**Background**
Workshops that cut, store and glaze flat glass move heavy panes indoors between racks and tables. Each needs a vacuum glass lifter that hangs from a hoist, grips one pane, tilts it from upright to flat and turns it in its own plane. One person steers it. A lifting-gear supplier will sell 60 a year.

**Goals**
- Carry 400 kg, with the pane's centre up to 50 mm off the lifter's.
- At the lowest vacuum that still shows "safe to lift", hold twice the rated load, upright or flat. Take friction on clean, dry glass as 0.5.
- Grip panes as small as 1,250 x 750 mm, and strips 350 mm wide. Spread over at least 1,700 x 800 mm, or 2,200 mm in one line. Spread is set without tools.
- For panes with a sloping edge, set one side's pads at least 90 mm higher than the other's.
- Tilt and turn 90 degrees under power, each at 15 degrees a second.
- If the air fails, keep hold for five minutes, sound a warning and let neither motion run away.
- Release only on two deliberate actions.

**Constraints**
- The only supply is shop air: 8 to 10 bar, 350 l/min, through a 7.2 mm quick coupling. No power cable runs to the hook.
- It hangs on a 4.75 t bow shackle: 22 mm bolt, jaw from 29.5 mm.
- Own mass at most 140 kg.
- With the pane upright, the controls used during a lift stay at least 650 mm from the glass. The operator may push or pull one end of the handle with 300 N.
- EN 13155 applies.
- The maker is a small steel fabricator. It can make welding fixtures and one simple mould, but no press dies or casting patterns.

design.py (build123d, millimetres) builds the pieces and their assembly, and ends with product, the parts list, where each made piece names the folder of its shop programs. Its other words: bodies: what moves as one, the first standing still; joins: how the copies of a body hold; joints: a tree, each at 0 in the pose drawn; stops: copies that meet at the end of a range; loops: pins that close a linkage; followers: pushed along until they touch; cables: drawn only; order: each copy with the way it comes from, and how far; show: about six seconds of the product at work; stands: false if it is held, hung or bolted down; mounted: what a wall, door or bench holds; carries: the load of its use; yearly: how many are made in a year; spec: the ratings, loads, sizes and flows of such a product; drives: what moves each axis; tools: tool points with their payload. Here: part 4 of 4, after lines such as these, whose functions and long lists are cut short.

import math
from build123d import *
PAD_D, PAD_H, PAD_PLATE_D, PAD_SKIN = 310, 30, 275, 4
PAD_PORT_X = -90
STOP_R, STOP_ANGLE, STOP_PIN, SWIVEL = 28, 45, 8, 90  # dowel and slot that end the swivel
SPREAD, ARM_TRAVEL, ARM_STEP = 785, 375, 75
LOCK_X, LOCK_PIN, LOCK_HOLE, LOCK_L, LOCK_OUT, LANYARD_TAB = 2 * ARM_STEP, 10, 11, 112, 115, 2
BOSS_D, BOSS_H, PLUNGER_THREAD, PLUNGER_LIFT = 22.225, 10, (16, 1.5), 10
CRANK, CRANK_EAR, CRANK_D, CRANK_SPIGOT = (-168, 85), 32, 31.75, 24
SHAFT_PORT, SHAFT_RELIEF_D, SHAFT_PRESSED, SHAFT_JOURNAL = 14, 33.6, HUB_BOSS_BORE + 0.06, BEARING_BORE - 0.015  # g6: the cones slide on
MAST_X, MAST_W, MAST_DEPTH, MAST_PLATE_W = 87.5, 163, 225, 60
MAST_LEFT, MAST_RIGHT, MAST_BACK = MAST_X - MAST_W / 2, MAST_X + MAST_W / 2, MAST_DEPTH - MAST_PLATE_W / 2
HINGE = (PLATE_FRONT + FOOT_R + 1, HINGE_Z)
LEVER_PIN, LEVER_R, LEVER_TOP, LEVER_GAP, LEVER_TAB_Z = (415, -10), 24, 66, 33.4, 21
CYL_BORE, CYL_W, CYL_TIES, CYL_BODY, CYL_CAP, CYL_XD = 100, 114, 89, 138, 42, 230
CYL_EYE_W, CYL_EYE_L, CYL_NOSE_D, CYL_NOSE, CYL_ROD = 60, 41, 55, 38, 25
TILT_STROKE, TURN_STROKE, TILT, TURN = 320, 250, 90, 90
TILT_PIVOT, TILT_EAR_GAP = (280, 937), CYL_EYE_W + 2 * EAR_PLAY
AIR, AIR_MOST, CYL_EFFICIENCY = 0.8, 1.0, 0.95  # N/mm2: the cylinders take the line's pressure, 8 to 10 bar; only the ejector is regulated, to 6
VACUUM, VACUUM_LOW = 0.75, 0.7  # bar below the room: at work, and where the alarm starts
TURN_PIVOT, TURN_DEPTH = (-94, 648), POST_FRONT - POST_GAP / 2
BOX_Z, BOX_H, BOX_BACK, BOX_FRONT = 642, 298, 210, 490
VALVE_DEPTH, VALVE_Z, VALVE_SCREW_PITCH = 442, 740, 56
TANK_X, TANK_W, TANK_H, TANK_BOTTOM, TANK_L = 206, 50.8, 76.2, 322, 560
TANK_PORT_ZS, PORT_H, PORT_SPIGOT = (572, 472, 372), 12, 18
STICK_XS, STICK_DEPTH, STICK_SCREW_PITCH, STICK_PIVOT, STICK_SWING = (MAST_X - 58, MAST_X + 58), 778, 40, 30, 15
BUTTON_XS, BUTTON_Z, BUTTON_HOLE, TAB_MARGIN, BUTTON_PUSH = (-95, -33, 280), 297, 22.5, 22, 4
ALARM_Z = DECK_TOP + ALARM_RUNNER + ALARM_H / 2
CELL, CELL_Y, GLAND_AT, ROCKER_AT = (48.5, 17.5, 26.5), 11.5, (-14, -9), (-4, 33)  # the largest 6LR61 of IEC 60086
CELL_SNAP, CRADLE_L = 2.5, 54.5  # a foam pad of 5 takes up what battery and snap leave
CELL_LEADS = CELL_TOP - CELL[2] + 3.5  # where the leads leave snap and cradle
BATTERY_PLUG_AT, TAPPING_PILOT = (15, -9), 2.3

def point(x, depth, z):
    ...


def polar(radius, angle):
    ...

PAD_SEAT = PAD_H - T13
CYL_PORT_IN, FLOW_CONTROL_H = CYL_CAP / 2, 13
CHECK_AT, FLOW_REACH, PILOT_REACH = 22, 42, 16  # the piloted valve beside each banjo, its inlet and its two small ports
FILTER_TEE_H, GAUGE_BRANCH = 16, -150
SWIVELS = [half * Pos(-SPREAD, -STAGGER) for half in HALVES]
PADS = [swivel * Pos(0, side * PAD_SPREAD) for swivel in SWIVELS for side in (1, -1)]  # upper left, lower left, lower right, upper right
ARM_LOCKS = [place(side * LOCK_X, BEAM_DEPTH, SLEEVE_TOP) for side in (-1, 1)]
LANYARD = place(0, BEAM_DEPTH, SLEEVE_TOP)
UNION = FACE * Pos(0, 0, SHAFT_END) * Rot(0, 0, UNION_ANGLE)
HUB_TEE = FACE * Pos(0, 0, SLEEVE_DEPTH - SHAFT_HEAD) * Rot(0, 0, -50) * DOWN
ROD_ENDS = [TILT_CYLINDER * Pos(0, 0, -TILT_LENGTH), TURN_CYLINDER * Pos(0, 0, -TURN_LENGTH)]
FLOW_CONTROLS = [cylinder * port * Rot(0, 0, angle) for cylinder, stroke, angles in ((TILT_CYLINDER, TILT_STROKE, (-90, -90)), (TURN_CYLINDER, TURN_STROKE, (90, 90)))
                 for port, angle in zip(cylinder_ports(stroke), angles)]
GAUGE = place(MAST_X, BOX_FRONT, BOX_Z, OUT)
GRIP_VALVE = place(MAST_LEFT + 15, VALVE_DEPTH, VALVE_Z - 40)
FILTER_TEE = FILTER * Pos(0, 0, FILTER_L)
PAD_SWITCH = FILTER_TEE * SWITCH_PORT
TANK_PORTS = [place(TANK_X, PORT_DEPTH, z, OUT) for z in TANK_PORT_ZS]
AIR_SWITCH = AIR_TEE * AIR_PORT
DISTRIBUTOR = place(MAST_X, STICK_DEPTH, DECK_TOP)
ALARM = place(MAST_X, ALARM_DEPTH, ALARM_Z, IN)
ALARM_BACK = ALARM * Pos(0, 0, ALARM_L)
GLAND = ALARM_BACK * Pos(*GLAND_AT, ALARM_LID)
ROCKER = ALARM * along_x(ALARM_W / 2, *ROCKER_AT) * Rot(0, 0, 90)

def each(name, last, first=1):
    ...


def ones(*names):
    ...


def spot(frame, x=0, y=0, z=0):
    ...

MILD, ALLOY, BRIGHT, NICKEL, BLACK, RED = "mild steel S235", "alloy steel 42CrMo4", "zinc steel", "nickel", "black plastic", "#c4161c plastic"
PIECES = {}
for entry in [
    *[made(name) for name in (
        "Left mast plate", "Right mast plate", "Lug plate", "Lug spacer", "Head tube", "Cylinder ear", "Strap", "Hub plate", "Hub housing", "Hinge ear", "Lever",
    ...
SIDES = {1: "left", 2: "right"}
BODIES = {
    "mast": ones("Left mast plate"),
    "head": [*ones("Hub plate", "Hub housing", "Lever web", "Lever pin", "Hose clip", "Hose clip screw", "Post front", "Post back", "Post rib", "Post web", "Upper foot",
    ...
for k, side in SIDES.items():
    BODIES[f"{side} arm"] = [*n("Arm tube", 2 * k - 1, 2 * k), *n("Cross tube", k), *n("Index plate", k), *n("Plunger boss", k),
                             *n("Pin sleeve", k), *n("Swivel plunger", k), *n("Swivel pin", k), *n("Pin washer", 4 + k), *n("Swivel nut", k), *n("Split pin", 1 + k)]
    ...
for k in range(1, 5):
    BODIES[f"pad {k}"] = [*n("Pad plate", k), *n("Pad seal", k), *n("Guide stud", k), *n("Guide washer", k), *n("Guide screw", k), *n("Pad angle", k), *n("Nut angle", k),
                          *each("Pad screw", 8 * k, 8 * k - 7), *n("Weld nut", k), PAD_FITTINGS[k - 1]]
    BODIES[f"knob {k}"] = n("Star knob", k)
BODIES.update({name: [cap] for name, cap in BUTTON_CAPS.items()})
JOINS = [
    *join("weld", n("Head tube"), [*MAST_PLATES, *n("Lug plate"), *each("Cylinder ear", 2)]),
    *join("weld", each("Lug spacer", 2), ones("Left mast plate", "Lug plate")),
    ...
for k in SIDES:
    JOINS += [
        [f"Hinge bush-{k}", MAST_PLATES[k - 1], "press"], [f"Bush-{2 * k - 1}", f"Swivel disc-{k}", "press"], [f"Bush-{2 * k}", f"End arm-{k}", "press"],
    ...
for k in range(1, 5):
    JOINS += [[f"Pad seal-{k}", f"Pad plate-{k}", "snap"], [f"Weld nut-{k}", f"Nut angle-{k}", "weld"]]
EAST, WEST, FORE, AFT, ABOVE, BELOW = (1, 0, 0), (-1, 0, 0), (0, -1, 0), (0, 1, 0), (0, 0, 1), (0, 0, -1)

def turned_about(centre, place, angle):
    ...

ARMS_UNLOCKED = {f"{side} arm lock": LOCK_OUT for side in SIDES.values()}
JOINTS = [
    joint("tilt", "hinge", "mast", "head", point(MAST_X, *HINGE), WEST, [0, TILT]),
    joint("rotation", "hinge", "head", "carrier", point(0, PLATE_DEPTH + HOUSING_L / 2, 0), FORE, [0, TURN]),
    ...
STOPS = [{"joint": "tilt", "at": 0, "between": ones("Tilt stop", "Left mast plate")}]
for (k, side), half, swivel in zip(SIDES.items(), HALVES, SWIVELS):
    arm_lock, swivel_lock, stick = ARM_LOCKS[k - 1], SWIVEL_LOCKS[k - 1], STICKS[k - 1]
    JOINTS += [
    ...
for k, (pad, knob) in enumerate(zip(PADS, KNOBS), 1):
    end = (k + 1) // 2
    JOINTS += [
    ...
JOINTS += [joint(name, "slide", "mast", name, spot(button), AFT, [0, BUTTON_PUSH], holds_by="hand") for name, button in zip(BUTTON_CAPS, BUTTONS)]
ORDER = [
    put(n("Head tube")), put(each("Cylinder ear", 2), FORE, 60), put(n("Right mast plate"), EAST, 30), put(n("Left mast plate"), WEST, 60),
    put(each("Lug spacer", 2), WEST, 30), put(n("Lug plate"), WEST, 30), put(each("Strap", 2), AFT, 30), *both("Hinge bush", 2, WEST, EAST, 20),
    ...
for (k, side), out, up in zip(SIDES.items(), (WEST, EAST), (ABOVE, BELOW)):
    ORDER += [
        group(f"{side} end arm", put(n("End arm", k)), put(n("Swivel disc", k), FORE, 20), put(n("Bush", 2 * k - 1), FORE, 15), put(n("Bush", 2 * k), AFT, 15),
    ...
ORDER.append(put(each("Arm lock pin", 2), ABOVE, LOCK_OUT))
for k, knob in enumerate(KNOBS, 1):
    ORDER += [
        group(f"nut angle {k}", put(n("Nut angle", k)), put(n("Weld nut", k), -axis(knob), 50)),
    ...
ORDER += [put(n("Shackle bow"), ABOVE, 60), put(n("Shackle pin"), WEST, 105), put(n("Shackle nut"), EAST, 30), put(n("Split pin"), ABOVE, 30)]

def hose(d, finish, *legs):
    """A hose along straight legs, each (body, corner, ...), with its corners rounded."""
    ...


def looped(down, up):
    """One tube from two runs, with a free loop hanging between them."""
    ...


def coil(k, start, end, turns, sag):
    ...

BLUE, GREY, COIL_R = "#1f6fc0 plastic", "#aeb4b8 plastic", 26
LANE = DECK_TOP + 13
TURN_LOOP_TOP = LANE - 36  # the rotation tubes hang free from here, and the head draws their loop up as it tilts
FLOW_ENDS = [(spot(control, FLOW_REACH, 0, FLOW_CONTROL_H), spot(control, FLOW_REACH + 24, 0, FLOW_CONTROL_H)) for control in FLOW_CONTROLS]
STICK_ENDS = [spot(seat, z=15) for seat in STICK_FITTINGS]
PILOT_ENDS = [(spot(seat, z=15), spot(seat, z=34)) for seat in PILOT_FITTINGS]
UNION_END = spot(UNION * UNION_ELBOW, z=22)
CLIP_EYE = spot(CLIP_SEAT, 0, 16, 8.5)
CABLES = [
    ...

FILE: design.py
    hose(6, BLUE, ("mast", STICK_ENDS[4], point(STICK_XS[1] + 9, 425, LANE), point(STICK_XS[1] + 9, 425, 630), point(MAST_X, 392, 700)),
         ("tilt barrel", FLOW_ENDS[0][1], FLOW_ENDS[0][0])),
    looped(hose(6, BLUE, ("mast", STICK_ENDS[0], point(STICK_XS[0] - 9, 700, LANE), point(-16, 620, LANE), point(-16, 285, LANE), point(-16, 285, TURN_LOOP_TOP))),
           hose(6, BLUE, ("head", point(-30, 315, 150), point(-42, 290, 150), point(-22, 270, 250), point(-32, 270, 278), point(-32, 270, 560), point(-25, 270, 673)),
                ("rotation barrel", spot(FLOW_CONTROLS[2], FLOW_REACH + 36, 0, FLOW_CONTROL_H), FLOW_ENDS[2][0]))),
    looped(hose(6, BLUE, ("mast", STICK_ENDS[1], point(STICK_XS[0] + 9, 690, LANE), point(-8, 600, LANE), point(-8, 315, LANE), point(-8, 315, TURN_LOOP_TOP))),
           hose(6, BLUE, ("head", point(-10, 335, 140), point(-16, 300, 140), point(-22, 300, 250), point(-32, 300, 278), point(-32, 300, 560), point(-25, 300, 670),
                          point(-160, 300, 670)),
                ("rotation barrel", point(-172, 290, 560), FLOW_ENDS[3][1], FLOW_ENDS[3][0]))),
    *[hose(4, BLUE, (f"{name} barrel", *[spot(FLOW_CONTROLS[first + k], CHECK_AT, side * y, FLOW_CONTROL_H)
                                         for k, y in ((0, PILOT_REACH), (0, PILOT_REACH + 16), (1, PILOT_REACH + 16), (1, PILOT_REACH))]))
      for name, first in (("tilt", 0), ("rotation", 2)) for side in (-1, 1)],
    hose(4, BLUE, ("mast", spot(DISTRIBUTOR, -7, -16, 13), point(MAST_X - 7, 826, LANE), point(MAST_X - 7, 826, 290), point(20, 745, 262), point(BUTTON_XS[0] + 8, 745, 275),
                   *PILOT_ENDS[2][::-1])),
    hose(4, BLUE, ("mast", spot(DISTRIBUTOR, 7, -16, 13), point(MAST_X + 7, 826, LANE), point(MAST_X + 30, 826, 305), point(200, 760, 300), *PILOT_ENDS[7][::-1])),
    hose(4, BLUE, ("mast", *PILOT_ENDS[6], point(BUTTON_XS[2] + 8, 745, 285), point(BUTTON_XS[1] + 8, 735, 285), *PILOT_ENDS[4][::-1])),
    hose(4, BLUE, ("mast", *PILOT_ENDS[3], point(BUTTON_XS[0] - 8, 700, 290), point(16, 620, 290), point(16, 388, 330), *PILOT_ENDS[0][::-1])),
    hose(4, BLUE, ("mast", *PILOT_ENDS[5], point(BUTTON_XS[1] - 8, 720, 300), point(26, 650, 298), point(26, 388, 330), *PILOT_ENDS[1][::-1])),
    hose(12, GREY, ("mast", spot(TANK_PORTS[2], z=24), point(TANK_X, 370, TANK_PORT_ZS[2]), point(180, 440, 410), point(150, 470, 470), point(150, 470, 560),
                    point(MAST_LEFT + 15, VALVE_DEPTH, 560), spot(GRIP_VALVE, z=-24))),
    hose(6, BLUE, ("mast", *[spot(FILTER_TEE, *polar(r, GAUGE_BRANCH), FILTER_TEE_H) for r in (22, 40)], point(150, BOX_FRONT - 18, 668), point(146, BOX_FRONT - 36, BOX_Z),
                   spot(GAUGE, 20, 0, -36))),
    hose(12, GREY, ("mast", spot(FILTER_TEE, 22, 0, FILTER_TEE_H), point(MAST_LEFT + 146, 368, VALVE_Z), point(212, 304, 715), point(238, 294, 672), point(240, 296, 570), point(268, 305, 300),
                    point(266, 320, 130)), ("head", CLIP_EYE + Vector(110, 0, 70), CLIP_EYE + Vector(45, 0, 0), UNION_END)),
    *[hose(12, GREY, (f"pad {k}", spot(PADS[k - 1], PAD_PORT_X, -32, PAD_H + 16), spot(PADS[k - 1], PAD_PORT_X, -90, PAD_H + 16)),
           (f"{side} end arm", spot(swivel, PAD_PORT_X - 8, 0, PAD_H + 30)),
           (f"pad {k + 1}", spot(PADS[k], PAD_PORT_X, 110, PAD_H + 16), spot(PADS[k], PAD_PORT_X, 58, PAD_H + 16))) for k, side, swivel in zip((1, 3), SIDES.values(), SWIVELS)],
    coil(1, (-150, 160, 75), (-850, 295, 140), 10, 32),
    coil(2, (-115, 182, 75), (-850, 315, 140), 12, 42),
    hose(4, "white plastic", ("mast", spot(TANK_PORTS[1], z=40), point(TANK_X, 336, 468), point(185, 400, 425), point(spot(GLAND).X, 462, ALARM_Z + GLAND_AT[1]),
                              spot(GLAND, z=-20), spot(ALARM, GLAND_AT[0], GLAND_AT[1], 22))),
    hose(4, "white plastic", ("mast", spot(PAD_SWITCH, z=40), spot(PAD_SWITCH, z=58), point(162, 405, 620), point(162, 400, 470), point(TANK_X - 14, 345, TANK_PORT_ZS[1] + 3),
                              spot(TANK_PORTS[1], -3, 3, 40))),
    hose(4, "white plastic", ("mast", spot(AIR_SWITCH, z=40), spot(AIR_SWITCH, z=58), point(TANK_X + 22, 410, 470), point(TANK_X + 14, 345, TANK_PORT_ZS[1] + 3),
                              spot(TANK_PORTS[1], 3, 3, 40))),
    *[hose(1.5, "stainless steel", ("carrier", spot(LANYARD, 13 * sign, 0, LANYARD_TAB), spot(LANYARD, 40 * sign, 0, 8), spot(LANYARD, 190 * sign, 22, 6)),
           (f"{side} arm pin", spot(lock, 30 * sign, 0, 9), spot(lock, 7 * sign, 0, 9))) for side, sign, lock in zip(SIDES.values(), (-1, 1), ARM_LOCKS)],
    hose(1.4, RED, ("mast", spot(ALARM_BACK, CRADLE_L / 2, CELL_Y + 1, CELL_LEADS), spot(ALARM_BACK, 35, CELL_Y - 1, CELL_LEADS), spot(ALARM, 33, -12, 46),
                    spot(ALARM, 16, -10, 40), spot(ALARM, 16, -1, 36), spot(ROCKER, 3, 0, -17.1))),
    hose(1.4, RED, ("mast", spot(ROCKER, -3, 0, -17.1), spot(ALARM, 14, -2, 30), spot(ALARM * Pos(*BATTERY_PLUG_AT), -1, 0, 22))),
    hose(1.4, BLACK, ("mast", spot(ALARM_BACK, CRADLE_L / 2, CELL_Y + 4, CELL_LEADS), spot(ALARM_BACK, 33, CELL_Y + 1, CELL_LEADS - 2), spot(ALARM, 32, 10, 24),
                      spot(ALARM, -2, 8, 24), spot(ALARM, 2, -13, 28), spot(ALARM * Pos(*BATTERY_PLUG_AT), 1, -4, 30), spot(ALARM * Pos(*BATTERY_PLUG_AT), 1, 0, 22))),
]


def lever_arm(centre, pivot, pin):
    return abs((pin[0] - centre[0]) * (pivot[1] - pin[1]) - (pin[1] - centre[1]) * (pivot[0] - pin[0])) / math.dist(pivot, pin) / 1000


def on_both(name, value):
    return {f"{side} {name}": value for side in SIDES.values()}


PUSH, PULL = [CYL_EFFICIENCY * AIR * math.pi * (CYL_BORE**2 - rod**2) / 4 for rod in (0, CYL_ROD)]
TILT_TORQUE = round(PUSH * lever_arm(HINGE, TILT_PIVOT, LEVER_PIN))
TURN_TORQUE = round(PULL * lever_arm((0, 0), TURN_PIVOT, turned_about((0, 0), CRANK, TURN)))  # turning back from 90 degrees, where it gives least
PAYLOAD = 400

product = {
    "name": "Air-powered vacuum lifter for glass, 400 kg",
    "yearly": 60,
    "pieces": PIECES,
    "bodies": BODIES,
    "joins": JOINS,
    "joints": JOINTS,
    "stops": STOPS,
    "followers": [{"joint": f"{side} arm stop", "between": [f"Arm stop pin-{k}", f"Arm tube-{2 * k}"], "toward": -1} for k, side in SIDES.items()],
    "loops": [{"between": ["tilt rod", "head"], "at": spot(ROD_ENDS[0]), "axis": EAST}, {"between": ["rotation rod", "carrier"], "at": spot(ROD_ENDS[1]), "axis": FORE}],
    "drives": [
        {"joint": "tilt", "by": ones("Tilt cylinder", "Tilt rod"), "rated": TILT_TORQUE, "peak": round(TILT_TORQUE * AIR_MOST / AIR), "speed": 15, "brake": True},
        {"joint": "rotation", "by": ones("Rotation cylinder", "Rotation rod"), "rated": TURN_TORQUE, "peak": round(TURN_TORQUE * AIR_MOST / AIR), "speed": 15, "brake": True},
    ],  # what holds without supply is the piloted non-return valve on each cylinder port; the air shut in gives a little as the load changes
    "tools": [{"on": "Carrier disc-1", "at": point(0, 0, 0), "payload_kg": PAYLOAD}],
    "carries": [{"on": each("Pad plate", 4), "newtons": round(PAYLOAD * 9.81)}],
    "cables": CABLES,
    "order": ORDER,
    "show": [
        {"move": {**ARMS_UNLOCKED, **on_both("swivel lock", PLUNGER_LIFT)}, "seconds": 0.3},
        {"move": {**on_both("arm", 2 * ARM_STEP), **on_both("swivel", SWIVEL)}, "seconds": 0.9},
        {"move": {**on_both("arm", 0), **on_both("swivel", 0)}, "seconds": 0.9},
        {"move": {**on_both("arm lock", 0), **on_both("swivel lock", 0), "grip button": BUTTON_PUSH}, "seconds": 0.3},
        {"move": {"grip button": 0, "left joystick": STICK_SWING, "rotation": TURN}, "seconds": 1.4},
        {"move": {"left joystick": 0, "right joystick": STICK_SWING, "tilt": TILT}, "seconds": 1.4},
        {"move": {**on_both("joystick", -STICK_SWING), "rotation": 0, "tilt": 0}, "seconds": 1.4},
        {"move": {**on_both("joystick", 0), **on_both("release", BUTTON_PUSH)}, "seconds": 0.3},
    ],
    "stands": False,
    "mounted": ones("Shackle bow", "Shackle pin"),  # it swings freely on the shackle and the crane's hook
    "spec": {
        "grams": 125000,
        "size": [2 * SPREAD + PAD_D, None, None],
        "flows": [
            {"of": "air", "bar": VACUUM, "in": spot(HUB_TEE, z=-SHAFT_PORT), "out": spot(UNION, z=-SHAFT_PORT), "bore": 6},
            {"of": "air", "bar": VACUUM, "in": spot(TANK_PORTS[2], z=-PORT_H), "out": spot(TANK_PORTS[0], z=-PORT_H), "bore": 5},
            {"of": "air", "bar": VACUUM, "in": spot(PADS[1], PAD_PORT_X, 0, PAD_SEAT - 2), "out": spot(PADS[1], PAD_PORT_X, 54, PAD_H + 16), "bore": 5},
        ],
    },
}
